We keep hearing the same thing from small film crews: they want a folding camera drone that one person can carry to a roof or a field, open up and fly, with the camera already on it. Let's build our own, about 150 a year. It has to go into a case measuring 750 x 400 x 400 mm inside, with propellers and camera still fitted, and open and fold without tools. Take-off mass 5 kg at most. I want full thrust of at least one and a half times the weight, six minutes of hover with a fifth of the charge left, and one dead motor must not bring it down. Dry weather only.

The camera is fixed: 59 x 32 x 42 mm body, lens 30 across and 30 long, 1/4-20 socket underneath, rated at 0.15 kg. Camera and stabiliser together are rated at 0.6 kg. It must look from straight down to 20° above the horizon, pan 120° each way, and stay level while the drone leans 25°. Keep it 30 mm off the ground however it points, and don't let it fall if part of its mount fails. The battery is fixed too: our six-cell packs, 22.2 V, 4.5 Ah, 50 x 200 x 30 mm, 0.66 kg. There must be a way to cut the power by hand without reaching over or under a propeller. Crews will land badly, so plan for 1 m/s on one end of the landing gear.

We're a small metalworking shop. We don't do composites, and there's about €2,000 for tooling in total. Aim for €2,500 a drone to build, bought-in kit included.

## Design

**Thrust, a dead motor and the case**

I start at the mass limit. Five kilograms weigh 49 N, and one and a half times that is 74 N of thrust. Four single propellers could give it, but if one stops, its corner has no lift and the craft rolls over. So I need more rotors than corners.

Eight rotors on eight arms would work. With 305 mm propellers side by side, their axes need a ring of 305 / sin 22.5° = 797 mm, so the craft spans 1,100 mm over the tips and has eight folds. Four arms with a propeller above and below each end span 892 mm and have four folds. The lower propeller works in the upper one's wash, and I allow about 15% of the lift for that. I plan on 21 N a pair, 84 N in all. With one rotor dead, its arm still gives about half, the opposite arm is throttled to match, and the total is 2 x 10.5 + 2 x 21 = 63 N.

Propeller size is squeezed from both sides. Hover power goes roughly with 1/diameter, so 254 mm blades would draw 1.2 times the current and put six minutes at risk. Blades of 381 mm would leave 16 mm between the rear discs, whose axes are 397 mm apart. At 305 mm that aisle is 92 mm, and I use it for the battery plug. The motors are bought 35 mm outrunners, open to the air because we fly dry. Hover takes about 26 A, or 72 W a motor. At 5,000 rpm that is at most 0.14 N m, against 0.2 rated.

**Two plates and four folding arms**

Carbon plate would be lighter, but we would have to buy it in ready cut, and the cost aim speaks against that. I take 2 mm 7075 sheet, laser-cut, for the two body plates and the battery tray. The arms are stock 6061 box tube, 20 x 30 x 1.

Strength doesn't size the arm. On the front one, 21 N at 150 mm beyond the lock is 3.2 N m, or 4 MPa in the plain tube. Two things do. The bore has to hold two speed controllers back to back, a pack 16.2 mm wide in 18. And the arm must not ring with the rotors. With about 0.31 kg at the end and a rigid root, stiffness is 3EI/L³ = 740 N/mm upright and 390 sideways, which gives 245 and 180 Hz. The rotors reach 133 Hz at 8,000 rpm, but their two blades pulse twice a turn, at 167 Hz in hover and up to 267. Both of the arm's frequencies lie in that range, so how hard it rings has to be measured before release, and the arm stiffened if it is too much.

Plug-in arms would fold smaller, but every set-up would then mean mating two power plugs an arm. I hinge them instead. Each root turns on a 6 mm stainless sleeve between the plates, and a red knob with a pointed M4 stud pins it to both plates. The open stops stand 1° to 1.5° past the lock, so the stud alone sets the angle. Two disc springs load each pivot with 590 N. That should give about 1.2 N m of friction, against at most 0.7 from the arm's weight, so a folded arm stays where it is put. A glass-filled nylon insert keeps the tube from being crushed and leaves a wire channel on each side.

The plates are 32 mm apart: a 30 mm tube, a 1 mm washer, a 0.8 mm bush flange and 0.2 mm to slide.

**Camera under the nose, battery behind**

The stabiliser has three direct-drive motors, so there is no gear play to show in the picture. Each axis runs close to the centre of mass and therefore needs little torque. With the camera a full 3 mm out of place, tilt has to hold 0.15 x 9.81 x 0.003 = 0.004 N m, and its motor is rated at 0.03. Roll, 1.5 mm out with the whole 0.6 kg, needs 0.009 against 0.08. Leads run through the hollow shafts, and dowels stop every axis before they overtwist.

Four rubber dampers rated at 300 g each carry at most 150 g each. A bolt through each one catches the lower plate after 2 mm if the rubber tears.

The pack lies on the tray with its centre 76 mm behind the thrust centre, to balance the camera unit, whose pan axis is 98 mm ahead. It sits on a silicone mat against a padded stop under two straps, with 6 mm free above it for tolerance and swelling.

**Landing gear clear of the lower propellers**

Legs under the arms would have to pass through the lower discs. So one 16 x 1.5 cross tube is clamped under the tray, and two splayed legs carry 300 mm skids on a 312 mm track. For 1 m/s on one skid end I estimate 135 N. At the edge of the T-joint that is 135 x 131 = 18 N m on a 12 x 1 tube with a section modulus of 88 mm³, so about 200 MPa. 7075-T6 yields at about 500 MPa, so that leaves a wide margin.

**How the pieces are made**

At 150 a year and with €2,000 for tooling, injection moulds are out. Sheet metal is laser-cut, and the phenolic deck is bought in ready routed. Tubes are sawn and drilled in jigs. Motor housings, clamps, hangers and the camera's arms are milled from 6061, and round pieces are turned. Nylon brackets are sintered from powder and the arm inserts are milled. The one mould is a simple press mould for the rubber skid caps. One clamp half serves in six places.

**Leads, aerials and the power plug**

A heavy-copper board between the plates feeds the eight controllers. Every drive at its peak takes 106 A, and the pack gives 135. The rear arms' leads loop round the tail spacers to get slack for the fold. A metal frame screens radio, so the telemetry and receiver aerials hang under the tray. The satellite and compass puck stands on its own deck, 32 mm above the top plate.

The 150 A plug lies behind the tail, between the upper and lower planes of blades. A hand comes in from astern.

**Assembly and service**

The lower plate is the base. Spacers, hangers and boards go on it, then the finished arms, then the top plate, deck and knobs. Tray, landing gear and the complete camera unit follow from below, then the battery, and the propellers last. To change a speed controller, I take off the deck and the top plate, unplug both of that arm's controllers at the power board and the flight controller, take the motors and then their housing off the arm, and draw the sled out. A skid comes off with its T-joint, which is pinned and clamped to the leg.

**Check against the brief**

- Case: met. Folded, it is about 655 long, 345 wide and 356 high.
- No tools: met. The knobs come right out, though, and have to go back into their nuts after folding, so one can be dropped. Each needs a short cord, not in the model yet.
- Mass: to be weighed. I plan on 3.8 kg, but the pieces add up to about 4.1 kg before leads. Both are under 5.
- Thrust: 84 / 49 = 1.7 at the mass limit, to be confirmed on a bench.
- Dead motor: enough lift on paper, to be flown.
- Hover: 3.6 Ah / 26 A = 8.3 minutes. At 4.4 kg I expect nearer 6.7, and above 4.7 kg less than six. To be tested.
- Pointing: met. Tilt stops are at 120° down and 60° up (the lean needs 115° and 45°), pan has 150° each way and roll 40°. The fixed legs and skids do come into the picture when it looks sideways, and the front blades may when it looks up. Crews must be asked if that will do; otherwise the legs must swing up in flight and the camera must hang lower, with longer legs to suit.
- Ground clearance: met, about 40 mm at the worst roll and 53 mm with the lens straight down.
- Soft mount: the catch bolts are there, to be tested with a damper cut. Still missing are a tether past the shafts of the pan and roll motors and a bar behind the camera, which one screw holds in an open cage.
- Power cut: missed. It is not safe yet, and is to be tested once changed. The way from astern crosses no disc, but the aisle is only 92 mm wide, which is tight for a gloved hand. It is for a disarmed craft, but someone will still reach in when disarming fails. Before release the plug must get a stiff squeeze handle that ends behind the rear discs, pushes the plug off its socket, and folds or unclips by hand to fit the case. The model doesn't have this handle yet. It has to reach at least 174 mm behind the plug, and I still have to work out how hard the plug holds in its socket, what leverage the squeeze needs, where the handle pushes back on the frame, and how its fold or clip stays stiff in use. A plain pull won't do: the craft's 40 N act 117 mm ahead of the skids' rear ends and the plug is 247 mm up, so 40 x 117 / 247 = 19 N would tip the rotors towards the hand.
- Landing: to be tested. The weak spot is the 3 mm dowel that keys the cross tube in its clamps. It can't carry the whole twist of 22.5 N m alone, so the clamps must grip. What their M3 screws can hold has to be worked out before the test.
- Cost: not costed, nor is the tooling against its €2,000; both need quotes. Sheet, stock tube and the single mould serve it.

Two more points stay open. The body's waist is 42 mm wide with no web between the plates. I estimate its resonance at 60 Hz, below the 83 Hz of hover, so the rotors pass through it as they spin up. A web there, not drawn yet, has to lift it above their 133 Hz and keep it clear of the blades' 167 Hz in hover. And the speed controllers sit in closed tubes, so their temperature needs measuring in a long hover.

design.py (build123d, millimetres) builds the pieces and their assembly, and ends with product, the parts list, where each made piece names the folder of its shop programs. Part 1 of 4:

FILE: design.py
"""Folding coaxial camera quadcopter: eight rotors on four arms, and a three-axis gimbal under the nose (-y)."""
import math

from build123d import *


LOW = (Align.CENTER, Align.CENTER, Align.MIN)
HIGH = (Align.CENTER, Align.CENTER, Align.MAX)
SIDES = (1, -1)


def along(origin, angle, ahead, aside=0):
    """The point so far ahead of and to the left of origin, heading at angle."""
    c, s = math.cos(math.radians(angle)), math.sin(math.radians(angle))
    return origin[0] + ahead * c - aside * s, origin[1] + ahead * s + aside * c


def both(points):
    """Each point and its twin on the left side."""
    return [(side * p[0], *p[1:]) for p in points for side in (SIDES if p[0] else (1,))]


# Fasteners: every screw that ends in a tapped hole or a plain nut is set with medium thread-locker
CLEAR = {2: 2.2, 2.5: 2.7, 3: 3.2, 4: 4.2}  # close clearance holes
PITCH = {2: 0.4, 2.5: 0.45, 3: 0.5, 4: 0.7}
BUTTON = {2.5: (4.7, 1.4, 1.5), 3: (5.7, 1.65, 2), 4: (7.6, 2.2, 2.5)}  # ISO 7380: head, height, key
CAP = {2: (3.8, 2, 1.5), 2.5: (4.5, 2.5, 2), 3: (5.5, 3, 2.5)}  # ISO 4762: head, height, key
NUT = {2.5: (5, 2), 3: (5.5, 2.4)}  # ISO 4032: across flats, height
LOCK_NUT_H = 4  # ISO 10511 M3
LEAD_IN = 0.3
TAP_DEPTH = 9
DOWEL_D, DOWEL_FIT = 3, 0.02  # dowels are pressed into holes reamed so much under size
SPRING_PIN = (3, 20, 0.6)  # ISO 8752: diameter, length, wall

# Body: two plates with the arm roots between them
AIRFRAME, ALUMINIUM, STAINLESS = "aluminium 7075-T6", "aluminium 6061-T6", "stainless steel 303"
LAMINATE = "phenolic laminate"  # the deck, which carries only the puck
PLATE = 2
PLATE_GAP = 32
TOP_Z = 275
ARM_Z = TOP_Z - PLATE - PLATE_GAP / 2
FLOOR_Z = ARM_Z - PLATE_GAP / 2  # upper face of the lower plate
BELLY_Z = FLOOR_Z - PLATE
NOSE_Y, TAIL_Y = -127.5, 122
FRONT_FORK = [(87, -146.5), (99, -132), (70, -106), (55, -85), (21, -80), (21, -28), (43, -27)]
FLANK = [(45.5, 10), (52, 50), (66, 91), (94, 117)]  # two arcs, each by its middle and its end
REAR_FORK = [(81, 137), (55, 126.5), (25, TAIL_Y)]
PLATE_CORNER, SLOT_CORNER = 4, 1.2
TIE_SLOT_X, TIE_SLOT_W = 8.5, 7
TIE_SLOTS = [(-114, 9), (-95, 14), (-72, 14), (-50, 14), (-27, 14), (23, 18), (98, 12)]  # y, length
TOP_WINDOWS = [
    [(18, -112), (62, -112), (48, -101), (18, -101)],
    [(18, -96), (32, -96), (32, -88), (18, -88)],
    [(25, -24), (32, -24), (32, -18.5), (25, -18.5)],
    [(23, 16), (33, 16), (34, 42), (23, 42)],
    [(23, 48), (42, 52), (47, 80), (40, 84), (37, 93), (23, 95)],
    [(24, 107), (34, 107), (41, 114), (24, 113)],
]
TIE_HOLES, TIE_HOLE_D = [(20, -122), (82, -140), (0, -84), (0, -9), (0, 9)], 2
LOWER_WINDOWS = [[(32, 72), (42, 72), (42, 86), (32, 86)]]
# Wherever a lead passes metal it has a grommet: its hole, its bore, its lips and their thickness
PORT_GROMMET, SLIT_GROMMET = (11, 8, 14, 1.5), (8, 5, 10.5, 1.5)
PORT_D = PORT_GROMMET[0]
PUCK_PORT, VIDEO_PORT, COAX_PORT, RECEIVER_PORT = (-TIE_SLOT_X, -52), (TIE_SLOT_X, 18.5), (27.5, 110), (36, 65)  # seats of the slit grommets
TOP_PORTS = [PUCK_PORT, VIDEO_PORT, COAX_PORT]
SPACER_D, POST_D = 6, 5

# Arms, each in its own frame: origin on the pivot, x outward
ARM_W, ARM_H, ARM_WALL, ARM_CORNER = 20, 30, 1, 2
# Each open stop stands "over" degrees past the lock, so that the stud alone sets the arm's angle
FRONT = {"pivot": (67, -118), "angle": -30, "tail": 18, "lock": 25, "reach": 175, "fold": 60, "over": 1.5}
REAR = {"pivot": (43, 98), "angle": 35, "tail": 10, "lock": 45, "reach": 190, "fold": 109, "over": 1}
ARM_NOSE = 11.5  # tube beyond the rotor axis
PIVOT_D, PIVOT_PLAY, PIVOT_HOLE = 6, 0.05, 13  # the tube is open round the washers and springs, which bear on the insert
LOCK_D, LOCK_HOLE = 4, 4.2
INSERT_PLAY, INSERT_WEB, INSERT_PAST, INSERT_EDGE = 0.2, 6, 8, 0.6
INSERT_WINDOW = (8, 2.2)  # the web is open round the pivot, which bears in the two flanges: length, corner
INSERT_H = ARM_H - 2 * ARM_WALL - INSERT_PLAY
# Friction pivot: two disc springs press the arm on to its washer with 590 N. That gives 1.2 N m, twice the moment of the arm's weight, and 7 N at the motor
PIVOT_SHIM, PIVOT_WASHER = (6, 12, 0.5), (6.4, 12, 1.6)  # bore, outside, thickness
PIVOT_SPRING = (6.2, 12.5, 0.7, 1)  # DIN 2093 A: bore, outside, thickness, free height
PIVOT_ROOM = (PLATE_GAP - INSERT_H) / 2 - PIVOT_SHIM[2]  # for both springs, which lose 0.2 each
CHANNEL_H = 20  # a wire channel on each side of the insert, 6 wide and 5.5 at the grommet, passes a speed controller's XT30 plug (5.2 x 10.2)
GROMMET_T, GROMMET_LIP = 2, 0.5
LOOP_X, LOOP_Y = (1.5, 16.5), 119.5  # service loop of a rear arm's leads
WAIST_X = (10.5, 14.5)  # lanes of a front arm's leads
WIRE_HOLE_X, WIRE_HOLE_D, POD_WIRE_D = -21, 8.4, 9.6  # from the rotor axis; in the tube and in the housing
MOTOR_GROMMET, MOTOR_GROMMET_NECK = (8, 6, 9.2, 1), 4  # it sits in the motor plate, and its neck lines the housing and the tube's wall
STOP_OFF = ARM_W / 2 + SPACER_D / 2
OPEN_STOP = along(REAR["pivot"], REAR["angle"] + REAR["over"], 22, STOP_OFF)
FOLD_STOP = along(REAR["pivot"], REAR["angle"] - REAR["fold"], 42, -STOP_OFF)
NOSE_SPACERS = [(47, -124.5), (0, -122)]
SPACERS = both([*NOSE_SPACERS, (38, -21), (19, -20), (10, 111), OPEN_STOP])
PIVOTS = both([FRONT["pivot"], REAR["pivot"]])
LOCKS = both([along(arm["pivot"], arm["angle"], arm["lock"]) for arm in (FRONT, REAR)])
WALL_SETBACK, WALL_T, WALL_BOSS_D, PRINT_PLAY = 0.4, 9.5, 9.4, 0.3  # thick enough to take a hand's force on a folded arm
WALL_CELLS, WALL_CELL_D, WALL_RELIEF = (9, 17, 25, 33), 5.5, (7, 2.5)  # x of the lightening holes; room for the hanger screws' heads

# Arm locks
KNOB_H, KNOB_D, KNOB_HEAD, KNOB_ROUND = 12, 12, 4, 1.6
KNOB_NECK_D, KNOB_FOOT_D, KNOB_FOOT = 7.5, 10.5, 3.5
LOCK_NUT_D, LOCK_NUT_T, LOCK_SPIGOT_D, LOCK_SPIGOT_H = 12, 4, 7, 2.7
# The arm's rounded edge rides on to a washer round the nut's spigot, and clears the bush in the top plate by 0.2, which the knob takes up
LOCK_WASHER = (7.2, 12, (PLATE_GAP - ARM_H) / 2)
LOCK_BUSH_FLANGE, LOCK_BUSH_NECK = (12, 0.8), (6, 1.8)  # diameter, height
STUD_L, STUD_THREADS, STUD_NOSE = 51, (8, 11.5), 1  # threads in the nut and in the knob; the pointed nose draws the arm into line
KNOB_WASHER, KNOB_SQUEEZE = (3.8, 12, 1), 0.2  # neoprene keeps the knob from shaking loose

# Motor housing, about the rotor axis
POD_BACK, POD_SHOULDER, POD_TIP, POD_W, POD_H, POD_CORNER = -27, 15.5, 19.5, 36, 34, 5
POD_ROOM = (-23, 15)
POD_BAY = (-18, -5, 31)  # from, to, width
POD_RECESS = (-18, 12, 24.4, 2)  # room for the motor screws' heads: from, to, width, depth
POD_HOLLOW = (POD_BAY[0], 9.5, POD_BAY[2], 11)  # the bay runs on above and below the side screw
POD_PLAY, POD_INNER_R, POD_WINDOW_R, POD_WINDOW_DEPTH = 0.3, 3.2, 1.6, 8
POD_SLEEVE_D, POD_SLEEVE_L, POD_SLEEVE_HOLE = 7, 27.5, 7.2  # the side screw presses the tube's far wall to the housing through this sleeve
POD_SCREWS = [(x, side * y) for x, y in ((-22.5, 13.5), (13.5, 15)) for side in SIDES]
POD_TAP_DEPTH = 6
SHAFT_RELIEF_D = 10

# Rotor motor 2810, 420 rpm/V: four M3 on 19 and 25, propeller screws M3 12 apart
MOTOR_D, MOTOR_H, MOTOR_BASE_D, MOTOR_BASE_T = 35, 24, 32, 4
MOTOR_HOLES = [along((0, 0), 45 + 90 * k, (25, 19)[k % 2] / 2) for k in range(4)]
CAN_TOP, CAN_WALL, CAN_GAP, CAP_RIM, CAP_HUB_D, CAP_WINDOWS = 18.5, 1.1, 0.4, 1.2, 16, 5
STATOR_D, STATOR_STACK, TEETH, MAGNETS, MAGNET_T, AIR_GAP = 28, 10, 12, 14, 2, 0.4
MOTOR_TUBE_D, MOTOR_TUBE_H, SHAFT_D = 11.5, 18, 4
MOTOR_BEARING, MOTOR_BEARING_Z = (4, 9, 4), (1.2, 14)  # 684
MOTOR_Z = POD_H / 2 + PLATE
MOTOR_BEAD = (34, 2.6, 1)  # rim round the base: diameter, place, height

# Propellers 12 x 4
PROP_R, HUB_D, HUB_T, PROP_HOLES = 152.5, 17, 5, [(6, 0), (-6, 0)]
BLADE = [  # radius, leading edge, trailing edge, thickness, blade angle
    (3, 7.5, -7.5, 4.2, 0), (11, 7.8, -7.8, 4.2, 1), (20, 9, -9.5, 3.8, 12), (30, 11, -14.5, 3.1, 19), (40, 12.3, -17.3, 2.7, 19),
    (50, 12.5, -17.5, 2.5, 17), (65, 12, -16.2, 2.2, 14), (82, 11.3, -14.3, 2, 11), (100, 10.5, -12, 1.7, 9), (118, 9.6, -9.3, 1.5, 8),
    (134, 8.6, -6.3, 1.3, 7), (144, 7.6, -3.8, 1.1, 6), (150, 6.2, -1.6, 0.9, 6), (PROP_R, 4.2, 0.6, 0.6, 6),
]
CAMBER = 0.035
PROP_CLAMP_D, PROP_CLAMP_T = 18, 2
# Arm by arm (front right, front left, rear right, rear left), upper then lower: heading at rest, and 1 for anticlockwise from above
PROP_ANGLES = [51, 51, 115, 127, 134, 135, 52, 43]
PROP_SENSES = [-1, 1, 1, -1, 1, -1, -1, 1]

# Deck and what stands on the body
DECK_W, DECK_FROM, DECK_TO, DECK_POST_H = 39, -46, 71, 32
DECK_Z = TOP_Z + DECK_POST_H
DECK_POSTS = both([(15, -42), (15, 66)])
DECK_SLOTS = [(x, -26, 5, 24) for x in (-9, 0, 9)] + [(x, y, 4, 12) for x in (-11, 11) for y in (26, 44)] + [(0, 35, 6, 26)]  # x, y, width, length
DECK_HOLES, DECK_HOLE_D = [(-6, 60), (6, 60)], 7
PUCK_Y, PUCK_D, PUCK_FOOT_D, PUCK_CROWN_D, PUCK_STEPS = -9, 60, 46, 27, (2.5, 9, 12)  # heights of foot, rim and crown
VTX, VTX_AT = (22, 37, 10), (10, 43.5)
VTX_BOARD = (1.5, 5, 1.2)  # the board's margin, place and thickness
AERIAL_AT, AERIAL_H, AERIAL_D, AERIAL_FOOT = (17, 79), 78, 6, (9, 27)
SMA_HOLE, SMA_D, SMA_PITCH, SMA_THREAD, SMA_BELOW = 6.5, 6.35, 25.4 / 36, 5, 7  # SMA bulkhead, 1/4-36 UNS
SMA_FLAT, SMA_WASHER, SMA_NUT = 2.8, (6.5, 10, 0.5), (7.9, 1.8)  # the D-hole's flat, from the axis; toothed washer; nut across flats and high
SMA_FOOT = 3  # the aerial seats on the socket's face, so far above the plate and clear of the nut

# Aerials of both radio links: they hang under the tray, clear of the metal frame, the pack, the gimbal and the rotors
TELEMETRY_AT, TELEMETRY_H, TELEMETRY_EAR = (-34, 110), 86, 16  # a quarter wave at 868 MHz, on an ear of the tray
WHIP, WHIP_LEAN = (2, 3.2, 75), 45  # bore, outside and length of two tubes, square to each other, for the receiver's aerials
WHIP_Y, WHIP_HOLDER, WHIP_WALLS = 28, (40, 8), (2.5, 4.5)  # a triangular block: width, thickness; its roof and its slopes
WHIP_FOOT = WHIP_HOLDER[0] / 2 * math.sin(math.radians(WHIP_LEAN)) - WHIP_WALLS[1]

# Electronics between the plates and in the arms
FC, FC_Y, FC_PAD = (34, 46, 14), 7, (10, 10, 3)
FC_CASE = (32, 42, 13)
FC_SOCKETS = [((0, -22, 5), (31, 2, 7)), ((0, 22, 5), (20, 2, 7)), ((16, 19, 3.5), (2, 3, 5)), ((-7, -13, 12), (8, 4, 2)), ((3, -7, 12), (6, 4, 2))]  # place, size
RADIO, RADIO_Y = (16, 44, 14), -54
RECEIVER, RECEIVER_AT = (8, 22, 16), (47, 69)
ESC, ESC_X = (45, 7, 22), -78  # from the rotor axis
# A speed controller is taped to each face of the sled's web. The pack is 16.2 wide in the tube's 18, and the sled's runners keep its sleeves off the metal
SLED_T, SLED_H, SLED_L, ESC_TAPE = 1.4, 27.2, 51, (40, 0.4, 18)
SLED_RUNNER, SLED_TONGUE, SLED_EDGE = (17.2, 1.8), (3, 12), 0.8  # width and height of each
ESC_Y = SLED_T / 2 + ESC_TAPE[1] + ESC[1] / 2
PDB, PDB_Y, BOARD_LIFT, PDB_CORNER = (60, 46, 1.6), 58, 3, 3
PDB_HOLES = [(x, y) for x in (26, -26) for y in (19, -19)]
PDB_POSTS = [(x, PDB_Y + y) for x, y in PDB_HOLES]
PDB_Z = FLOOR_Z + BOARD_LIFT
PDB_TOP = PDB_Z + PDB[2]
PDB_SOCKETS = [(side * x, y) for row, y in (((9.5, 16.5), -17), ((3.5, 10.5), 17)) for side in SIDES for x in row]  # one a speed controller, arm by arm
XT30, XT30_PITCH, XT30_WALL, XT30_KEY = (5.2, 10.2), 5, 0.7, 1.5  # XT30 connector; its plus pole lies toward the board's middle
XT30_FOOT, XT30_NOSE, XT30_PLUG, XT30_PIN = 3.5, 6, 10, (1.7, 2.8)  # heights; diameter and length of a solder pin
PDB_BATTERY = {"plus": (24, -8.5), "minus": (24, 8.5)}
PDB_WIRE_HOLES = (1.8, 4.4)  # for the sockets' pins and for 8 AWG
BATTERY_LEAD_D, LEAD_GROMMET = 6.5, (10.5, 27.5, 3)  # keeps flexing off the battery leads' solder joints
PDB_PLUGS = {"controller": (0, -19.5), "video": (-25.5, -9.5), "gimbal": (-25.5, 9.5)}

# Tray, hangers and battery
TRAY_Z, TRAY_W, TRAY_FROM, TRAY_TO = 198, 93, -130, 59
HANG = BELLY_Z - TRAY_Z - PLATE
BATTERY, BATTERY_Y = (50, 200, 30), 76  # it sits aft to balance the gimbal, and has 6 free above it: 2 for its tolerance and 3 to swell
BATTERY_NOSE, BATTERY_TAIL = (BATTERY_Y + end * BATTERY[1] / 2 for end in (-1, 1))
TONGUE_W = 54  # the tray runs on under the whole pack
STRAP_W, STRAP_T, STRAP_Y = 16, 1.2, (10, 140)  # both go round pack and tray
BATTERY_PAD = (*BATTERY[:2], 1)  # a silicone mat keeps the strapped pack off the metal and from sliding
BATTERY_Z = TRAY_Z + PLATE + BATTERY_PAD[2]
STRAP_H = BATTERY_Z + BATTERY[2] - TRAY_Z
BATTERY_STOP, STOP_PAD = (44, 9, 20), (40, 3, 16)  # a padded block ahead of the pack
BATTERY_STOP_Y = BATTERY_NOSE - STOP_PAD[1] - BATTERY_STOP[1] / 2
STOP_SCREWS, STOP_PILOT = both([(16, BATTERY_STOP_Y)]), (2.3, 10)
STOP_CELLS, STOP_CELL_D = (-8, 0, 8), 5
LINER_T, LINER_W, LINER_TAIL_W, LINER_HOLE = 2, 56, 46, 7  # a plastic roof over the pack; every screw head lies sunk in it
TRAY_WINDOWS = [
    [(BATTERY[0] / 2, 27), (41, 27), (41, 49), (BATTERY[0] / 2, 49)],
    [(BATTERY[0] / 2, -1), (34, -1), (34, 22), (BATTERY[0] / 2, 22)],
    [(BATTERY[0] / 2, -72), (41, -72), (41, -50), (BATTERY[0] / 2, -50)],
    [(30.5, -97), (41, -97), (41, -77), (23, -77), (30.5, -87)],
    [(23, -124), (41, -124), (41, -102), (33, -102), (23, -118)],
]
TRAY_OPENINGS, TRAY_OPENING_W = [(-58, 32), (2, 44), (54, 44), (106, 44), (160, 20)], 26  # y, length
NOSE_HANGER, NOSE_HANGER_WEB, NOSE_HANGER_CHANNEL = (40, 12), 2.2, 20
NOSE_HANGER_SCREWS = both([(15, -121)])
HANGER_X, HANGER_T, HANGER_SCREWS_Y = 40, 8, (-12, -2)
HANGER_SCREWS = both([(HANGER_X, y) for y in HANGER_SCREWS_Y])
HANGER = [(-33, 0), (9, 0), (9, 12), (3, HANG - 12), (3, HANG), (-17, HANG), (-17, HANG - 4), (-33, 14)]  # y, z
SHELF = [(35, -1), (47.5, -1), (47.5, -21), (92, -21), (92, 29), (35, 29)]
SHELF_T = 2.5
SHELF_WINDOW = [(49, 5), (87, 5), (87, 24), (49, 24)]
SHELF_SLOTS, SHELF_SLOT_X, SHELF_SLOT_PITCH, SHELF_SLOT = 7, 52.5, 5.5, (-7.5, 3, 19)  # y, width, length
SHELF_SCREW, SHELF_KNOB = (HANGER_X, 4), (HANGER_X, 22)
# The battery connector lies on a tongue of the lower plate, on the centre line and between the two planes of blades. The hand comes from astern through the 92 aisle
# between the rear rotors and takes the plug by its ribbed sides, 35 from the nearest blade tip
PLUG, PLUG_Y, PLUG_POLES = (26, 26, 13), 160, 13  # each half of the pair; the mating face; distance of the 7 mm contacts
PLUG_RIBS, PLUG_RIB = (8, 12, 16, 20), (1.6, 0.6)  # places from the mating face; width and depth
SOCKET_HOLES, SOCKET_EAR_D, SOCKET_TAP = both([(17.5, -5)]), 8, 5  # from the mating face; the screws end in two ears, outside the shell
SOCKET_SCREWS = [(x, PLUG_Y + y) for x, y in SOCKET_HOLES]
SOCKET_LEADS, SOCKET_SEAT = (-22, -13), (44, 10)  # where plus and minus leave the shell's right side; the head of the plate's tongue
FUSE, FUSE_AT, FUSE_ROUND = (10, 32, 20), (34, 43), 4  # the red body in the plus lead
FUSE_HOLES = [(0, -6), (0, 6)]
FUSE_SCREWS = [(FUSE_AT[0] + x, FUSE_AT[1] + y) for x, y in FUSE_HOLES]

# Landing gear
GEAR_Y, TRACK, SPLAY, RAKE = -18, 312, 17, 5  # the legs lean outward and forward
TUBE_D, SKID_D, SKID_L, GLUE_PLAY = 16, 12, 300, 0.2
CROSS_WALL, LEG_WALL, SKID_WALL = 1.5, 1, 1
TUBE_PLUG = (1.5, 8)  # cap and shank of the plugs in the cross tube's ends
CLAMP_DOWEL_L, CLAMP_DOWEL_HOLE = 6, 3.05  # a dowel in each upper clamp keys the cross tube, and so sets rake and track
CLAMP_T, CLAMP_W, CLAMP_H, CLAMP_GAP, CLAMP_SCREW_Y = 12, 30, 11, 0.4, 11
CLAMP_SCREWS = both([(HANGER_X, GEAR_Y + side * CLAMP_SCREW_Y) for side in SIDES])
HANGER_FOOT_Y = (GEAR_Y - CLAMP_SCREW_Y, GEAR_Y + CLAMP_SCREW_Y, SHELF_SCREW[1])
CROSS_Z = TRAY_Z - CLAMP_H
SKID_CAP_D, SKID_CAP_L, SKID_CAP_END, SKID_CAP_RIBS, SKID_CAP_GROOVE = 22, 24, 4, 4, 1.5
SKID_CAP_GRIP = 0.7
SKID_Z = SKID_CAP_D / 2
LEG_L, LEG_START = 162, 10
LEG_WAY = (Rot(0, -SPLAY, 0) * Rot(-RAKE, 0, 0) * Pos(0, 0, 1)).position  # up the right leg
LEG_SPAN = (CROSS_Z - SKID_Z) / LEG_WAY.Z
ELBOW_X, SKID_Y = TRACK / 2 + LEG_SPAN * LEG_WAY.X, GEAR_Y - LEG_SPAN * LEG_WAY.Y
ELBOW_ANGLE, ELBOW_ROLL = math.degrees(math.asin(-LEG_WAY.X)), math.degrees(math.atan2(LEG_WAY.Y, LEG_WAY.Z))
ELBOW_T, ELBOW_HEAD, ELBOW_BOSS_D, ELBOW_L = 23, 14, 21, 36
ELBOW_FLOOR = LEG_SPAN - LEG_START - LEG_L
ELBOW_BOLT, ELBOW_FLATS, LEG_BOLT_HOLE = 29, 20, 3.7  # a bolt through boss and leg, so far under the cross tube; the leg's hole suits either side
CROSS_L = round(2 * ELBOW_X + ELBOW_T + 2)
CROSS_HOLES = both([(HANGER_X, 0), (ELBOW_X, ELBOW_ROLL)])  # x, and lean from upright
TEE_D, TEE_H, TEE_SLEEVE_D, TEE_SLEEVE_L, TEE_FLARE = 20, 28, 16, 40, 13
TEE_BLEND, TEE_LUG_BLEND = 4, 2.2
TEE_PLAY = 0.05
TEE_LUG, TEE_SEAT_D, TEE_SCREW = (7, 6.4), 7, (-12.5, 24.8)  # the lug's width and height; y and z of the pinch screw, set to 0.2 N m
TEE_SLIT, TEE_SAW_D, TEE_SAW_AT = 1, 25, (-19.5, 21)  # the slit takes up the socket's play, and ends in the round of its saw
TEE_PIN_Z = 16  # a spring pin keys the tee to the leg, which is bonded into its elbow in a jig that takes it by this hole

# Gimbal
PAN_Y, GIMBAL_Z, TILT_Y = -98, 90, -117
HEAD_X = 6  # the camera lies right of the roll axis, to balance the tilt motor
ROLL_TRIM, CAMERA_TRIM = 1.5, 3  # slots in yoke and cage trim the balance, so far each way
SLEEVE_D, GIMBAL_SLEEVE_H = 6, 8
GIMBAL_POSTS = [(x, y) for x in (25, -25) for y in (9, -9)]  # beside the lower damper plate, so that a driver reaches them from below
UPPER_DAMPER_Z = TRAY_Z - GIMBAL_SLEEVE_H - PLATE
DAMPER_H, DAMPER_D, DAMPER_NECK_D, DAMPER_FLANGE, DAMPER_BORE = 16, 13, 7.5, (11, 1.5), 4.5
DAMPERS = [(x, y) for x in (34, -34) for y in (34, -34)]
DAMPER_EYE_D, DAMPER_ARM_W, DAMPER_SLOT = 14, 11, (4, 10, 34)  # slot: width, length, radius
UPPER_CORE, LOWER_CORE = (60, 28), (44, 44)
# Anti-drop bolts: each hangs from a plug in its damper's upper neck, and its washer catches the lower plate after 2 mm
DROP_PLUG_FLANGE, DROP_PLUG_NECK = (10, 4), (4.8, 3.5)  # diameter, height
DROP_WASHER, DROP_PLAY = (3.2, 9, 0.8), 2
PAN_Z = UPPER_DAMPER_Z - DAMPER_H - PLATE
GIMBAL_BOARD, GIMBAL_BOARD_LIFT = (38, 38, 1.6), 6  # the leads from the pan shaft turn under the board at their full radius
GIMBAL_BOARD_Z = PAN_Z + PLATE + GIMBAL_BOARD_LIFT
GIMBAL_SOCKET, GIMBAL_SOCKET_AT, FRAME_SOCKET = (5, 8, 3.5), (16, 4.8), (12, 5, 3.5)  # two at each edge, facing outward; one in the middle, facing up
GIMBAL_BOARD_HOLES = [(x * 30.5 / 2, y * 30.5 / 2) for x in SIDES for y in SIDES]  # M3 on a 30.5 square
BIG_MOTOR, SMALL_MOTOR = (35, 20), (28, 16)  # pan and roll; tilt
GIMBAL_HOLES = [along((0, 0), 45 + 90 * k, 8) for k in range(4)]  # four M2.5 on a 16 circle at each face
GIMBAL_END_T, GIMBAL_BORE, GIMBAL_BEARING = 3.5, 4.4, (6, 10, 3)  # MR106
WIRE_BORE, BUSH_D, GRIP_BORE = 6.1, 6, 4  # the rubber bush over the pan shaft grips the leads, so that their twist ends in it
PAN_ARM_T, PAN_ARM_W, PAN_ARM_BOSS_D, PAN_ARM_R = 9, 20, 30, 6
PAN_ARM_KNEE = (28, 56, 32)  # start of the slope, back face, and depth of the knee under the pan motor
PAN_DROP = PAN_Z - BIG_MOTOR[1] - GIMBAL_Z
PAN_ARM_SLOT = (8, 20, 24)  # wire slot: width, length, depth of its middle
ROLL_Y = PAN_Y + PAN_ARM_KNEE[1] - PAN_ARM_T  # the roll motor's base
YOKE_Y = ROLL_Y - BIG_MOTOR[1]
YOKE_T, YOKE_H, YOKE_R = 5, 23, 14
YOKE_SLOT = (7, 13, 21)  # window in each arm: width, length, distance from the roll rotor
CAGE, CAGE_FRONT, CAGE_WINDOW, CAGE_R, CAGE_INNER_R = (70, 26, 49), 10, (64, 42.4), 3, 6  # its front face lies so far ahead of the tilt axis
CAGE_SCREWS = [(x * (CAGE[0] / 2 - CAGE_R), z * (CAGE[2] / 2 - CAGE_R)) for x in SIDES for z in SIDES]
CAGE_TAP_DEPTH, ACCESS_D = 7, 3.4  # the holes in the right wall are for the driver
FLANGE_T, FLANGE_BORE = 2, 6.4
IDLER, IDLER_RACES = (3, 10, 4), (5.2, 5.7)  # 623
IDLER_SEAT_D, IDLER_SLEEVE_D, IDLER_SLEEVE_H = 10.02, 5, 8  # the bearing floats in its seat until the retaining compound sets
YOKE_LEFT = HEAD_X - CAGE[0] / 2 - FLANGE_T - SMALL_MOTOR[1]  # inner faces of the yoke
YOKE_RIGHT = HEAD_X + CAGE[0] / 2 + IDLER_SLEEVE_H + (IDLER[2] - YOKE_T) / 2
FACE_T, FACE_HOLE_D, EAR_Z, EAR_D = 3, 32, 25.5, 7
FACE_WAIST = (3, 32)  # both sides of the plate are cut back between its corners: depth, length
EARS = [(0, EAR_Z), (0, -EAR_Z)]
COLLAR_D, COLLAR_T, COLLAR_EAR_T = 42, 7, 3
CAMERA, CAMERA_R, LENS_D, LENS_L, LENS_RECESS = (59, 32, 42), 5, 30, 30, (24, 2.5)
LENS_SEAMS, LENS_SEAM, LENS_BEZEL = (21, 26), (0.8, 0.5), (27, 0.8)  # grooves round the barrel: places; width and depth. Step in its front
CAMERA_BACK, TRIPOD_BACK = 3, 12  # the camera balances so far behind the face plate; its socket lies so far behind its own front
TRIPOD_Y = CAMERA_BACK + TRIPOD_BACK - CAGE_FRONT
TRIPOD_D, TRIPOD_PITCH, TRIPOD_HOLE, TRIPOD_L, TRIPOD_DEPTH = 6.35, 1.27, 6.6, 8, 6  # 1/4-20 UNC
IMU, IMU_AT, IMU_FOOT = (16, 14, 4), (-22, CAGE[1] / 2 - CAGE_FRONT), (6, 24, 2.5)  # the sensor on the cage's roof, and the foot along its right side
IMU_SCREWS = [(IMU_AT[0] + (IMU[0] + IMU_FOOT[0]) / 2, IMU_AT[1] + side * 9) for side in SIDES]

# Gimbal end stops: pan and roll just past the controller's travel of 150 and 40 degrees each way; tilt points 90 down to 30 up, and has 30 more each way to stabilise
PAN_STOP, ROLL_STOP, TILT_STOPS = 155, 48, (-120, 60)
PAN_STOP_R, PAN_POST_H, PAN_PIN_L = 22.5, 15, 20  # two dowels in the pan arm meet a post under the front of the damper plate
PAN_PINS = both([along((0, 0), PAN_STOP - 90 + 2 * math.degrees(math.asin((DOWEL_D + SLEEVE_D) / 4 / PAN_STOP_R)), PAN_STOP_R)])
ROLL_PIN = (4, 32)  # a dowel in the pan arm, over the roll motor, meets the yoke's upper edge
ROLL_PIN_R = (YOKE_H + ROLL_PIN[0]) / 2 / math.cos(math.radians(ROLL_STOP))
TILT_PIN_R, TILT_PIN_L, TILT_SLOT_W = 8.3, 14, 3.4  # a dowel in the cage, under the idler, runs in a curved slot of the yoke


# ---------------------------------------------------------------- standard parts
def make_button_screw(d, length):
    head, high, key = BUTTON[d]
    with BuildPart() as screw:
        with BuildSketch(Plane.XZ):
            with BuildLine():
                Polyline((key * 0.62, high), (0, high), (0, -length), (d * 0.38, -length), (d / 2, d * 0.12 - length), (d / 2, 0), (head / 2, 0), (head / 2, high * 0.15))
                RadiusArc((head / 2, high * 0.15), (key * 0.62, high), -head * 0.55)
            make_face()
        revolve(axis=Axis.Z)
        with BuildSketch(Plane.XY.offset(high)):
            RegularPolygon(key / 2, 6, major_radius=False)
        extrude(amount=-high * 0.6, mode=Mode.SUBTRACT)
    return screw.part


def make_cap_screw(d, length):
    head, high, key = CAP[d]
    with BuildPart() as screw:
        Cylinder(head / 2, high, align=LOW)
        chamfer(screw.edges().sort_by(Axis.Z)[-1], d / 12)
        Cylinder(d / 2, length, align=HIGH)
        chamfer(screw.edges().sort_by(Axis.Z)[0], d * 0.12)
        with BuildSketch(Plane.XY.offset(high)):
            RegularPolygon(key / 2, 6, major_radius=False)
        extrude(amount=-high * 0.55, mode=Mode.SUBTRACT)
    return screw.part


def make_stud(d, length):
    with BuildPart() as stud:
        Cylinder(d / 2, length, align=HIGH)
        chamfer(stud.edges().sort_by(Axis.Z)[0], d * 0.12)
    return stud.part


def make_tapping_screw():
    """Pan head, 2.9 x 9.5."""
    with BuildPart() as screw:
        Cylinder(5.5 / 2, 2.4, align=LOW)
        fillet(screw.edges().sort_by(Axis.Z)[-1], 1)
        Cylinder(2.9 / 2, 9.5, align=HIGH)
        chamfer(screw.edges().sort_by(Axis.Z)[0], 0.6)
    return screw.part


def make_dowel(d, length):
    with BuildPart() as dowel:
        Cylinder(d / 2, length, align=LOW)
        chamfer(dowel.edges().filter_by(GeomType.CIRCLE), d / 10)
    return dowel.part


def make_spring_pin():
    d, length, wall = SPRING_PIN
    with BuildPart() as pin:
        Cylinder(d / 2, length)
        chamfer(pin.edges().filter_by(GeomType.CIRCLE), wall / 2)
        Cylinder(d / 2 - wall, length, mode=Mode.SUBTRACT)
        with Locations((0, -d / 2)):
            Box(0.36, d, length, mode=Mode.SUBTRACT)
    return pin.part


def make_disc_spring():
    """Unloaded, with its inner edge on z = 0 and its outer edge above."""
    bore, outside, thick, free = PIVOT_SPRING
    with BuildPart() as disc:
        with BuildSketch(Plane.XZ):
            Polygon((bore / 2, 0), (outside / 2, free - thick), (outside / 2, free), (bore / 2, thick), align=None)
        revolve(axis=Axis.Z)
    return disc.part


def make_flanged_bush(bore, flange, neck):
    """The flange lies under z = 0, and the neck stands above."""
    with BuildPart() as bush:
        Cylinder(flange[0] / 2, flange[1], align=HIGH)
        Cylinder(neck[0] / 2, neck[1], align=LOW)
        chamfer(bush.edges().sort_by(Axis.Z)[-1], LEAD_IN)
        Cylinder(bore / 2, 2 * (flange[1] + neck[1]), mode=Mode.SUBTRACT)
    return bush.part


def make_grommet(hole, bore, outside, lip, neck=0):
    """Its groove lies on a plate that stands on z = 0, and a neck may reach on below."""
    with BuildPart() as grommet:
        with Locations((0, 0, PLATE)):
            Cylinder(hole / 2, PLATE + neck, align=HIGH)
        with Locations((0, 0, -lip), (0, 0, PLATE)):
            Cylinder(outside / 2, lip, align=LOW)
        Cylinder(bore / 2, 2 * (PLATE + lip + neck), mode=Mode.SUBTRACT)
    return grommet.part


def make_tube_plug():
    """The cap lies under z = 0, and the hollow shank stands above."""
    cap, shank = TUBE_PLUG
    with BuildPart() as plug:
        Cylinder(TUBE_D / 2, cap, align=HIGH)
        fillet(plug.edges().sort_by(Axis.Z)[0], cap / 2)
        Cylinder(TUBE_D / 2 - CROSS_WALL + 0.03, shank, align=LOW)
        Cylinder(TUBE_D / 2 - 2 * CROSS_WALL, shank, align=LOW, mode=Mode.SUBTRACT)
    return plug.part


def make_nut(d, locking=False):
    flats, high = NUT[d]
    with BuildPart() as nut:
        with BuildSketch():
            RegularPolygon(flats / 2, 6, major_radius=False)
        extrude(amount=high)
        if locking:
            Cylinder(flats * 0.46, LOCK_NUT_H, align=LOW)
        Cylinder(d / 2, LOCK_NUT_H, align=LOW, mode=Mode.SUBTRACT)
    return nut.part


def make_ring(bore, outside, high):
    """A washer, a plain spacer, a bearing or one of its rings."""
    with BuildPart() as ring:
        Cylinder(outside / 2, high, align=LOW)
        Cylinder(bore / 2, high, align=LOW, mode=Mode.SUBTRACT)
    return ring.part


def make_idler_outer_ring():
    with BuildPart() as ring:
        Cylinder(IDLER[1] / 2, IDLER[2], align=LOW)
        chamfer(ring.edges().filter_by(GeomType.CIRCLE), LEAD_IN)
        Cylinder(IDLER_RACES[1] / 2, IDLER[2], align=LOW, mode=Mode.SUBTRACT)
    return ring.part


def make_case(size, edge=1):
    """A cased or sleeved unit, standing on z = 0."""
    with BuildPart() as case:
        Box(*size, align=LOW)
        fillet(case.edges(), edge)
    return case.part


def make_tape():
    with BuildPart() as tape:
        Box(*ESC_TAPE)
    return tape.part


# ---------------------------------------------------------------- body
def body_outline():
    with BuildSketch() as outline:
        with BuildLine():
            for side in SIDES:
                front, flank, rear = ([(side * x, y) for x, y in points] for points in (FRONT_FORK, FLANK, REAR_FORK))
                Polyline(front)
                ThreePointArc(front[-1], *flank[:2])
                ThreePointArc(*flank[1:])
                Line(flank[-1], rear[0])
                ThreePointArc(*rear)
            ThreePointArc(FRONT_FORK[0], (0, NOSE_Y), both(FRONT_FORK[:1])[1])
            Line(*both(REAR_FORK[-1:]))
        make_face()
        corners = both([*FRONT_FORK, FLANK[-1], REAR_FORK[0]])
        fillet([v for v in outline.vertices() if any(math.dist((v.X, v.Y), c) < 0.1 for c in corners)], PLATE_CORNER)
    return outline.sketch


def windows(outlines, corner, sides=SIDES):
    """Round-cornered openings, on the right side and mirrored."""
    with BuildSketch() as openings:
        for points in outlines:
            for side in sides:
                Polygon([(side * x, y) for x, y in points][::side], align=None)
        fillet(openings.vertices(), corner)
    return openings.sketch


def sma_hole():
    """Its flat keeps the socket from turning."""
    with BuildSketch() as hole:
        Circle(SMA_HOLE / 2)
        with Locations((SMA_FLAT, 0)):
            Rectangle(1, SMA_HOLE, align=(Align.MIN, Align.CENTER), mode=Mode.SUBTRACT)
    return hole.sketch


def make_top_plate():
    with BuildPart() as plate:
        extrude(body_outline(), PLATE, dir=(0, 0, 1))
        extrude(windows(TOP_WINDOWS, SLOT_CORNER), PLATE, dir=(0, 0, 1), mode=Mode.SUBTRACT)
        with BuildSketch():
            for y, length in TIE_SLOTS:
                with Locations(both([(TIE_SLOT_X, y)])):
                    RectangleRounded(TIE_SLOT_W, length, SLOT_CORNER)
            for places, d in ((SPACERS + PIVOTS + DECK_POSTS, CLEAR[3]), (LOCKS, LOCK_BUSH_NECK[0] + GLUE_PLAY), (both(TIE_HOLES), TIE_HOLE_D), (TOP_PORTS, SLIT_GROMMET[0])):
                with Locations(places):
                    Circle(d / 2)
        extrude(amount=PLATE, mode=Mode.SUBTRACT)
        extrude(Pos(*AERIAL_AT) * sma_hole(), PLATE, dir=(0, 0, 1), mode=Mode.SUBTRACT)
    return plate.part


def make_lower_plate():
    with BuildPart() as plate:
        extrude(body_outline(), PLATE, dir=(0, 0, 1))
        with BuildSketch():
            with Locations((0, PLUG_Y)):
                Rectangle(PLUG[0], PLUG_Y - TAIL_Y, align=(Align.CENTER, Align.MAX))
                RectangleRounded(*SOCKET_SEAT, PLATE_CORNER, align=(Align.CENTER, Align.MAX))
        extrude(amount=PLATE)
        fillet([e for e in plate.edges().filter_by(Axis.Z) if abs(abs(e.center().X) - PLUG[0] / 2) < 0.1 and e.center().Y < PLUG_Y], PLATE_CORNER)
        extrude(windows(LOWER_WINDOWS, 2 * SLOT_CORNER), PLATE, dir=(0, 0, 1), mode=Mode.SUBTRACT)
        with BuildSketch():
            with Locations(SPACERS + PIVOTS + both([FOLD_STOP]) + NOSE_HANGER_SCREWS + HANGER_SCREWS + PDB_POSTS):
                Circle(CLEAR[3] / 2)
            with Locations(SOCKET_SCREWS + FUSE_SCREWS):
                Circle(CLEAR[2.5] / 2)
            with Locations(LOCKS):
                Circle((LOCK_SPIGOT_D + GLUE_PLAY) / 2)
            for place, d in (((0, PAN_Y), PORT_D), (RECEIVER_PORT, SLIT_GROMMET[0])):
                with Locations(place):
                    Circle(d / 2)
        extrude(amount=PLATE, mode=Mode.SUBTRACT)
    return plate.part


def make_bay_liner():
    """Lies under the lower plate and its tongue, over the pack."""
    start = BATTERY_NOSE - LINER_T
    with BuildPart() as liner:
        with BuildSketch():
            for wide, end in ((LINER_W, TAIL_Y), (LINER_TAIL_W, PLUG_Y + 1)):
                with Locations((0, start)):
                    RectangleRounded(wide, end - start, PLATE_CORNER, align=(Align.CENTER, Align.MIN))
            with Locations(SPACERS + PDB_POSTS + SOCKET_SCREWS):
                Circle(LINER_HOLE / 2, mode=Mode.SUBTRACT)
        extrude(amount=LINER_T)
    return liner.part


def make_post(d, length):
    """A round post, tapped M3 at both ends."""
    with BuildPart() as post:
        Cylinder(d / 2, length, align=LOW)
        chamfer(post.edges().filter_by(GeomType.CIRCLE), LEAD_IN)
        Cylinder(3 / 2, TAP_DEPTH, align=LOW, mode=Mode.SUBTRACT)
        with Locations((0, 0, length)):
            Cylinder(3 / 2, TAP_DEPTH, align=HIGH, mode=Mode.SUBTRACT)
    return post.part


def make_body_spacer():
    return make_post(SPACER_D, PLATE_GAP)


def make_pivot_sleeve():
    return make_post(PIVOT_D - PIVOT_PLAY, PLATE_GAP)


def make_deck_post():
    return make_post(POST_D, DECK_POST_H)


def make_tray_post():
    return make_post(SPACER_D, HANG)


def make_nose_wall():
    """Closes the nose; each end is a wedge whose two faces stop a front arm, open and folded."""
    (px, py), angle = FRONT["pivot"], FRONT["angle"] + FRONT["over"]
    end = px - ARM_W / 2
    apex = along((px, py), angle, -ARM_W / 2 * math.tan(math.radians((FRONT["fold"] + FRONT["over"]) / 2)), -ARM_W / 2)
    heel = along((px, py), angle, -FRONT["tail"] - 3, -ARM_W / 2)
    sag = NOSE_Y - FRONT_FORK[0][1]
    radius = (FRONT_FORK[0][0] ** 2 + sag**2) / (2 * sag)
    with BuildPart() as wall:
        with BuildSketch():
            with Locations((0, NOSE_Y - radius)):
                Circle(radius + WALL_SETBACK + WALL_T)
            with Locations(both(NOSE_SPACERS)):
                Circle(WALL_BOSS_D / 2)
            for side in SIDES:
                Polygon([(side * x, y) for x, y in [(end, NOSE_Y - sag), apex, heel, (heel[0] - 7, NOSE_Y - 4)]][::side], align=None)
            with Locations((0, NOSE_Y - radius)):
                Circle(radius + WALL_SETBACK, mode=Mode.SUBTRACT)
            with Locations((0, NOSE_Y)):
                Rectangle(2 * end, 4 * sag, mode=Mode.INTERSECT)
            with Locations(both(NOSE_SPACERS)):
                Circle((SPACER_D + PRINT_PLAY) / 2, mode=Mode.SUBTRACT)
            with Locations(both([(x, NOSE_Y - radius + math.sqrt((radius + WALL_SETBACK + WALL_T / 2) ** 2 - x**2)) for x in WALL_CELLS])):
                Circle(WALL_CELL_D / 2, mode=Mode.SUBTRACT)
        extrude(amount=PLATE_GAP - PRINT_PLAY)
        with Locations(NOSE_HANGER_SCREWS):
            Cylinder(WALL_RELIEF[0] / 2, WALL_RELIEF[1], align=LOW, mode=Mode.SUBTRACT)
    return wall.part


def make_knob():
    slope = (KNOB_FOOT_D - KNOB_NECK_D) / 2
    with BuildPart() as knob:
        with BuildSketch(Plane.XZ) as half:
            Polygon((LOCK_D / 2, 0), (KNOB_FOOT_D / 2, 0), (KNOB_FOOT_D / 2, KNOB_FOOT), (KNOB_NECK_D / 2, KNOB_FOOT + slope), (KNOB_NECK_D / 2, KNOB_H - KNOB_HEAD),
                    (KNOB_D / 2, KNOB_H - KNOB_HEAD), (KNOB_D / 2, KNOB_H), (LOCK_D / 2, KNOB_H), align=None)
            fillet(half.vertices().group_by(Axis.X)[-1].sort_by(Axis.Y)[-1], KNOB_ROUND)
        revolve(axis=Axis.Z)
    return knob.part


def make_lock_stud():
    """M4 at both ends; the plain shank pins the arm to both plates."""
    with BuildPart() as stud:
        Cylinder(LOCK_D / 2, STUD_L, align=LOW)
        chamfer(stud.edges().sort_by(Axis.Z)[-1], 0.5)
        chamfer(stud.edges().sort_by(Axis.Z)[0], STUD_NOSE)
    return stud.part


def make_lock_nut():
    return make_flanged_bush(LOCK_D, (LOCK_NUT_D, LOCK_NUT_T), (LOCK_SPIGOT_D, LOCK_SPIGOT_H))


def make_deck():
    with BuildPart() as deck:
        with BuildSketch():
            with Locations((0, (DECK_FROM + DECK_TO) / 2)):
                RectangleRounded(DECK_W, DECK_TO - DECK_FROM, PLATE_CORNER)
            for x, y, wide, long in DECK_SLOTS:
                with Locations((x, y)):
                    SlotOverall(long, wide, rotation=90, mode=Mode.SUBTRACT)
            for places, d in ((DECK_POSTS, CLEAR[3]), (DECK_HOLES, DECK_HOLE_D)):
                with Locations(places):
                    Circle(d / 2, mode=Mode.SUBTRACT)
        extrude(amount=PLATE)
    return deck.part

def make_puck():
    foot, rim, crown = PUCK_STEPS
    with BuildPart() as puck:
        with BuildSketch(Plane.XZ) as half:
            Polygon((0, 0), (PUCK_FOOT_D / 2, 0), (PUCK_D / 2, foot), (PUCK_D / 2, rim), (PUCK_CROWN_D / 2 + 1, crown), (PUCK_CROWN_D / 2, crown - 0.6), (0, crown - 0.6), align=None)
            fillet(half.vertices().group_by(Axis.X)[-1], 1)
        revolve(axis=Axis.Z)
    return puck.part


def make_aerial(high):
    foot_d, foot_h = AERIAL_FOOT
    with BuildPart() as aerial:
        with BuildSketch(Plane.XZ) as half:
            Polygon((0, 0), (foot_d / 2, 0), (foot_d / 2, foot_h - 4), (AERIAL_D / 2 + 0.3, foot_h), (AERIAL_D / 2 - 0.3, high), (0, high), align=None)
            fillet(half.vertices().group_by(Axis.Y)[-1].sort_by(Axis.X)[-1], 2)
        revolve(axis=Axis.Z)
        Cylinder(SMA_D / 2, SMA_THREAD, align=LOW, mode=Mode.SUBTRACT)
    return aerial.part


def make_aerial_socket():
    with BuildPart() as socket:
        with BuildSketch():
            RegularPolygon(4, 6, major_radius=False)
        extrude(amount=-2)
        Box(6, 6, SMA_BELOW, align=HIGH)
        Cylinder(SMA_D / 2, PLATE + SMA_FOOT + SMA_THREAD, align=LOW)
        with Locations((SMA_FLAT - 0.1, 0)):
            Box(1, SMA_D, PLATE + SMA_FOOT + SMA_THREAD, align=(Align.MIN, Align.CENTER, Align.MIN), mode=Mode.SUBTRACT)
    return socket.part


def make_aerial_nut():
    with BuildPart() as nut:
        with BuildSketch():
            RegularPolygon(SMA_NUT[0] / 2, 6, major_radius=False)
            Circle(SMA_D / 2, mode=Mode.SUBTRACT)
        extrude(amount=SMA_NUT[1])
    return nut.part


def whip_seat(side):
    """On the holder's axis, with z down one of its two tubes."""
    return Location((0, 0, 0), (0, 180 - side * WHIP_LEAN, 0))


def make_whip_holder():
    """Hangs under z = 0; the aerial leads come in through its window, and a tube stands square in each slope."""
    (wide, thick), (roof, wall) = WHIP_HOLDER, WHIP_WALLS
    inside = wide / 2 - wall / math.cos(math.radians(WHIP_LEAN))
    with BuildPart() as holder:
        with BuildSketch(Plane.XZ) as face:
            Polygon((wide / 2, 0), (-wide / 2, 0), (0, -wide / 2), align=None)
            Polygon((inside - roof, -roof), (roof - inside, -roof), (0, -inside), align=None, mode=Mode.SUBTRACT)
            fillet(face.vertices(), 1)
        extrude(amount=thick / 2, both=True)
        with Locations([whip_seat(side) * Pos(0, 0, WHIP_FOOT - 1) for side in SIDES]):
            Cylinder((WHIP[1] + PRINT_PLAY) / 2, wide, align=LOW, mode=Mode.SUBTRACT)
    return holder.part


def make_whip_tube():
    """The stripped end of an aerial lead lies in its far half, under the cap."""
    bore, outside, length = WHIP
    with BuildPart() as tube:
        Cylinder(outside / 2, length, align=LOW)
        fillet(tube.edges().sort_by(Axis.Z)[-1], 1)
        Cylinder(bore / 2, length - 2, align=LOW, mode=Mode.SUBTRACT)
    return tube.part


def make_video_transmitter():
    """A shield above its board and a heat sink below."""
    margin, lift, thick = VTX_BOARD
    with BuildPart() as transmitter:
        Box(*VTX, align=LOW)
        fillet(transmitter.edges().group_by(Axis.Z)[-1], 0.6)
        with Locations((0, 0, lift)):
            Box(VTX[0] + margin, VTX[1] + margin, thick, align=LOW)
        with Locations((0, 0, VTX[2])):
            Box(VTX[0], 0.5, 0.3, align=HIGH, mode=Mode.SUBTRACT)  # seam between the shield's two lids
    return transmitter.part


def make_flight_controller():
    """Its keyed sockets take the speed controllers, radios, power board, puck and gimbal."""
    with BuildPart() as controller:
        Box(*FC_CASE, align=LOW)
        fillet(controller.edges(), 0.4)
        for place, size in FC_SOCKETS:
            with Locations(place):
                Box(*size, align=LOW)
    return controller.part


def make_power_board():
    with BuildPart() as board:
        with BuildSketch():
            RectangleRounded(*PDB[:2], PDB_CORNER)
            pins = [(x, y + pole * XT30_PITCH / 2) for x, y in PDB_SOCKETS for pole in SIDES]
            for places, d in ((PDB_HOLES, CLEAR[3]), (pins, PDB_WIRE_HOLES[0]), (list(PDB_BATTERY.values()), PDB_WIRE_HOLES[1])):
                with Locations(places):
                    Circle(d / 2, mode=Mode.SUBTRACT)
        extrude(amount=PDB[2])
    return board.part


def make_lead_grommet():
    with BuildPart() as grommet:
        with BuildSketch():
            SlotOverall(LEAD_GROMMET[1], LEAD_GROMMET[0], rotation=90)
            with Locations([(0, y) for _, y in PDB_BATTERY.values()]):
                Circle(BATTERY_LEAD_D / 2, mode=Mode.SUBTRACT)
        extrude(amount=LEAD_GROMMET[2])
    return grommet.part


def xt30_outline(inset=0):
    """The cut corners at the minus pole are the key."""
    with BuildSketch() as outline:
        Rectangle(XT30[0] - 2 * inset, XT30[1] - 2 * inset)
        chamfer(outline.vertices().group_by(Axis.Y)[-1], XT30_KEY - inset / 2)
    return outline.sketch


def make_controller_socket():
    with BuildPart() as socket:
        extrude(xt30_outline(), XT30_FOOT, dir=(0, 0, 1))
        extrude(xt30_outline(XT30_WALL), XT30_FOOT + XT30_NOSE, dir=(0, 0, 1))
        with Locations([(0, pole * XT30_PITCH / 2) for pole in SIDES]):
            Cylinder(XT30_PIN[0] / 2, XT30_PIN[1], align=HIGH)
    return socket.part


def make_controller_plug():
    with BuildPart() as plug:
        extrude(xt30_outline(), XT30_PLUG, dir=(0, 0, 1))
        extrude(xt30_outline(XT30_WALL + 0.02), XT30_NOSE + 0.2, dir=(0, 0, 1), mode=Mode.SUBTRACT)
    return plug.part


def make_main_fuse():
    """It hangs on two M2.5 screws in its top."""
    with BuildPart() as case:
        Box(*FUSE, align=HIGH)
        fillet(case.edges().filter_by(Axis.Y).group_by(Axis.Z)[0], FUSE_ROUND)
        with Locations(FUSE_HOLES):
            Cylinder(2.5 / 2, SOCKET_TAP, align=HIGH, mode=Mode.SUBTRACT)
    return case.part


def make_battery_socket():
    """It stands on z = 0, ahead of its mating face; its two contacts lie side by side."""
    with BuildPart() as socket:
        Box(*PLUG, align=(Align.CENTER, Align.MAX, Align.MIN))
        fillet(socket.edges().filter_by(Axis.Y).group_by(Axis.Z)[-1], 2)
        with BuildSketch():
            with Locations((0, SOCKET_HOLES[0][1])):
                SlotCenterToCenter(2 * SOCKET_HOLES[0][0], SOCKET_EAR_D)
            with Locations(SOCKET_HOLES):
                Circle(2.5 / 2, mode=Mode.SUBTRACT)
        extrude(amount=SOCKET_TAP)
    return socket.part


def make_battery_plug():
    wide, deep = PLUG_RIB
    with BuildPart() as plug:
        Box(*PLUG, align=(Align.CENTER, Align.MIN, Align.MIN))
        fillet(plug.edges().filter_by(Axis.Y).group_by(Axis.Z)[-1], 2)
        with Locations(both([(PLUG[0] / 2, y) for y in PLUG_RIBS])):
            Box(2 * deep, wide, PLUG[2], align=LOW, mode=Mode.SUBTRACT)
    return plug.part


# ---------------------------------------------------------------- arms
def make_arm(arm):
    with BuildPart() as tube:
        with BuildSketch(Plane.YZ.offset(GROMMET_T - arm["tail"])):
            RectangleRounded(ARM_W, ARM_H, ARM_CORNER)
            RectangleRounded(ARM_W - 2 * ARM_WALL, ARM_H - 2 * ARM_WALL, ARM_CORNER - ARM_WALL, mode=Mode.SUBTRACT)
        extrude(amount=arm["tail"] - GROMMET_T + arm["reach"] + ARM_NOSE)
        for x, d in ((0, PIVOT_HOLE), (arm["lock"], LOCK_HOLE), (arm["reach"] + WIRE_HOLE_X, WIRE_HOLE_D)):
            with Locations((x, 0)):
                Cylinder(d / 2, ARM_H, mode=Mode.SUBTRACT)
        with Locations((arm["reach"], 0)):
            Cylinder(POD_SLEEVE_HOLE / 2, ARM_W, rotation=(90, 0, 0), align=LOW, mode=Mode.SUBTRACT)
            Cylinder(CLEAR[4] / 2, ARM_W, rotation=(-90, 0, 0), align=LOW, mode=Mode.SUBTRACT)
    return tube.part


def make_front_arm():
    return make_arm(FRONT)


def make_rear_arm():
    return make_arm(REAR)


def make_insert(arm):
    """Keeps the lock from crushing the tube, and is the arm's bearing on its sleeve."""
    wide, high = (size - 2 * ARM_WALL - INSERT_PLAY for size in (ARM_W, ARM_H))
    with BuildPart() as insert:
        with BuildSketch(Plane.YZ.offset(GROMMET_T - arm["tail"])) as section:
            Rectangle(wide, high)
            chamfer(section.vertices(), INSERT_EDGE)
            with Locations(both([((wide + INSERT_WEB) / 2, 0)])):
                Rectangle(wide, CHANNEL_H, mode=Mode.SUBTRACT)
        extrude(amount=arm["tail"] - GROMMET_T + arm["lock"] + INSERT_PAST)
        with BuildSketch(Plane.XZ):
            RectangleRounded(INSERT_WINDOW[0], CHANNEL_H, INSERT_WINDOW[1])
        extrude(amount=INSERT_WEB, both=True, mode=Mode.SUBTRACT)
        Cylinder(PIVOT_D / 2, ARM_H, mode=Mode.SUBTRACT)
        with Locations((arm["lock"], 0)):
            Cylinder(LOCK_HOLE / 2, ARM_H, mode=Mode.SUBTRACT)
    return insert.part


def make_front_insert():
    return make_insert(FRONT)


def make_rear_insert():
    return make_insert(REAR)


def make_root_grommet():
    """Keeps the leads off the tube's cut edge."""
    with BuildPart() as grommet:
        with BuildSketch():
            RectangleRounded(ARM_W, ARM_H - 0.4, ARM_CORNER)
            RectangleRounded(ARM_W - 2 * (ARM_WALL + GROMMET_LIP), CHANNEL_H, 1, mode=Mode.SUBTRACT)
        extrude(amount=GROMMET_T)
    return grommet.part


def make_controller_sled():
    """About the rotor axis. It slides into the tube's outer end with both speed controllers on it, and the housing sleeve pins its tongue."""
    (runner_w, runner_h), (tongue_t, tongue_h) = SLED_RUNNER, SLED_TONGUE
    with BuildPart() as sled:
        with Locations((ESC_X, 0)):
            Box(SLED_L, runner_w, SLED_H)
            chamfer(sled.edges(), SLED_EDGE)
            with Locations([(0, side * (SLED_T + runner_w) / 2) for side in SIDES]):
                Box(SLED_L, runner_w, SLED_H - 2 * runner_h, mode=Mode.SUBTRACT)
        with BuildSketch(Plane.XZ) as tongue:
            with Locations((ARM_NOSE, 0)):
                Rectangle(ARM_NOSE - ESC_X - ESC[0] / 2 - 0.5, tongue_h, align=(Align.MAX, Align.CENTER))
            chamfer(tongue.vertices(), 1.5)
            Circle((POD_SLEEVE_D + PRINT_PLAY) / 2, mode=Mode.SUBTRACT)
        extrude(amount=tongue_t / 2, both=True)
    return sled.part


def pod_outline():
    with BuildSketch() as outline:
        with BuildLine():
            Polyline((POD_SHOULDER, POD_W / 2), (POD_BACK, POD_W / 2), (POD_BACK, -POD_W / 2), (POD_SHOULDER, -POD_W / 2))
            ThreePointArc((POD_SHOULDER, -POD_W / 2), (POD_TIP, 0), (POD_SHOULDER, POD_W / 2))
        make_face()
        fillet(outline.vertices().group_by(Axis.X)[-1], 2)
        fillet(outline.vertices().group_by(Axis.X)[0], POD_CORNER)
    return outline.sketch


def make_motor_housing():
    with BuildPart() as housing:
        extrude(pod_outline(), POD_H / 2, both=True)
        with BuildSketch():
            for start, end, wide in ((*POD_ROOM, ARM_W + POD_PLAY), POD_BAY):
                with Locations(((start + end) / 2, 0)):
                    RectangleRounded(end - start, wide, POD_INNER_R)
            with Locations((WIRE_HOLE_X, 0)):
                Circle(POD_WIRE_D / 2)
        extrude(amount=POD_H / 2, both=True, mode=Mode.SUBTRACT)
        for face in (Plane.XY.offset(POD_H / 2), -Plane.XY.offset(-POD_H / 2)):
            for start, end, wide, deep in (POD_RECESS, POD_HOLLOW):
                with BuildSketch(Plane(face.origin, x_dir=(1, 0, 0), z_dir=face.z_dir)):
                    with Locations(((start + end) / 2, 0)):
                        RectangleRounded(end - start, wide, POD_INNER_R)
                extrude(amount=-deep, mode=Mode.SUBTRACT)
            with BuildSketch(Plane(face.origin, x_dir=(1, 0, 0), z_dir=face.z_dir)):
                with Locations(POD_SCREWS):
                    Circle(2.5 / 2)
            extrude(amount=-POD_TAP_DEPTH, mode=Mode.SUBTRACT)
        with BuildSketch(Plane.YZ.offset(POD_BACK)):
            RectangleRounded(ARM_W + POD_PLAY, ARM_H + POD_PLAY, POD_WINDOW_R)
        extrude(amount=POD_WINDOW_DEPTH, mode=Mode.SUBTRACT)
        Cylinder(POD_SLEEVE_HOLE / 2, POD_W, rotation=(90, 0, 0), align=LOW, mode=Mode.SUBTRACT)
        Cylinder(4 / 2, POD_W, rotation=(-90, 0, 0), align=LOW, mode=Mode.SUBTRACT)  # tapped M4
    return housing.part


def make_housing_sleeve():
    with BuildPart() as sleeve:
        Cylinder(POD_SLEEVE_D / 2, POD_SLEEVE_L, align=LOW)
        chamfer(sleeve.edges().filter_by(GeomType.CIRCLE), LEAD_IN)
        Cylinder(CLEAR[4] / 2, POD_SLEEVE_L, align=LOW, mode=Mode.SUBTRACT)
    return sleeve.part


def make_motor_plate():
    with BuildPart() as plate:
        extrude(pod_outline(), PLATE, dir=(0, 0, 1))
        with BuildSketch():
            for places, d in ((MOTOR_HOLES, CLEAR[3]), (POD_SCREWS, CLEAR[2.5]), ([(0, 0)], SHAFT_RELIEF_D), ([(WIRE_HOLE_X, 0)], MOTOR_GROMMET[0])):
                with Locations(places):
                    Circle(d / 2)
        extrude(amount=PLATE, mode=Mode.SUBTRACT)
    return plate.part


# ---------------------------------------------------------------- motors and propellers
def make_windings(outside, bore, start, stack, head):
    """Laminated teeth from z = start, each with its coil, which stands out by head above and below."""
    with BuildPart() as stator:
        with BuildSketch(Plane.XY.offset(start)):
            Circle(outside / 2)
            Circle(outside / 2 - 0.9, mode=Mode.SUBTRACT)
            with PolarLocations(outside / 2, TEETH, 180 / TEETH):
                Rectangle(3, 1.4, mode=Mode.SUBTRACT)
            Circle(bore / 2 + 1.4)
            with PolarLocations(outside / 4, TEETH):
                Rectangle(outside / 2 - 0.8, 1.6)
            Circle(bore / 2, mode=Mode.SUBTRACT)
        extrude(amount=stack)
        inner, outer = bore / 2 + 1.7, outside / 2 - 1.3
        with BuildSketch(Plane.XY.offset(start - head)):
            with PolarLocations(0, TEETH):
                Polygon((inner, -inner * 0.22), (outer, -outer * 0.22), (outer, outer * 0.22), (inner, inner * 0.22), align=None)
        extrude(amount=stack + 2 * head)
    return stator.part


def magnet_ring(outside, stator):
    """Section of a rotor's steel can with its magnets."""
    with BuildSketch() as ring:
        Circle(outside / 2)
        Circle(stator / 2 + AIR_GAP + MAGNET_T, mode=Mode.SUBTRACT)
        with PolarLocations(stator / 2 + AIR_GAP + MAGNET_T / 2, MAGNETS):
            Rectangle(MAGNET_T, stator / 5)
    return ring.sketch
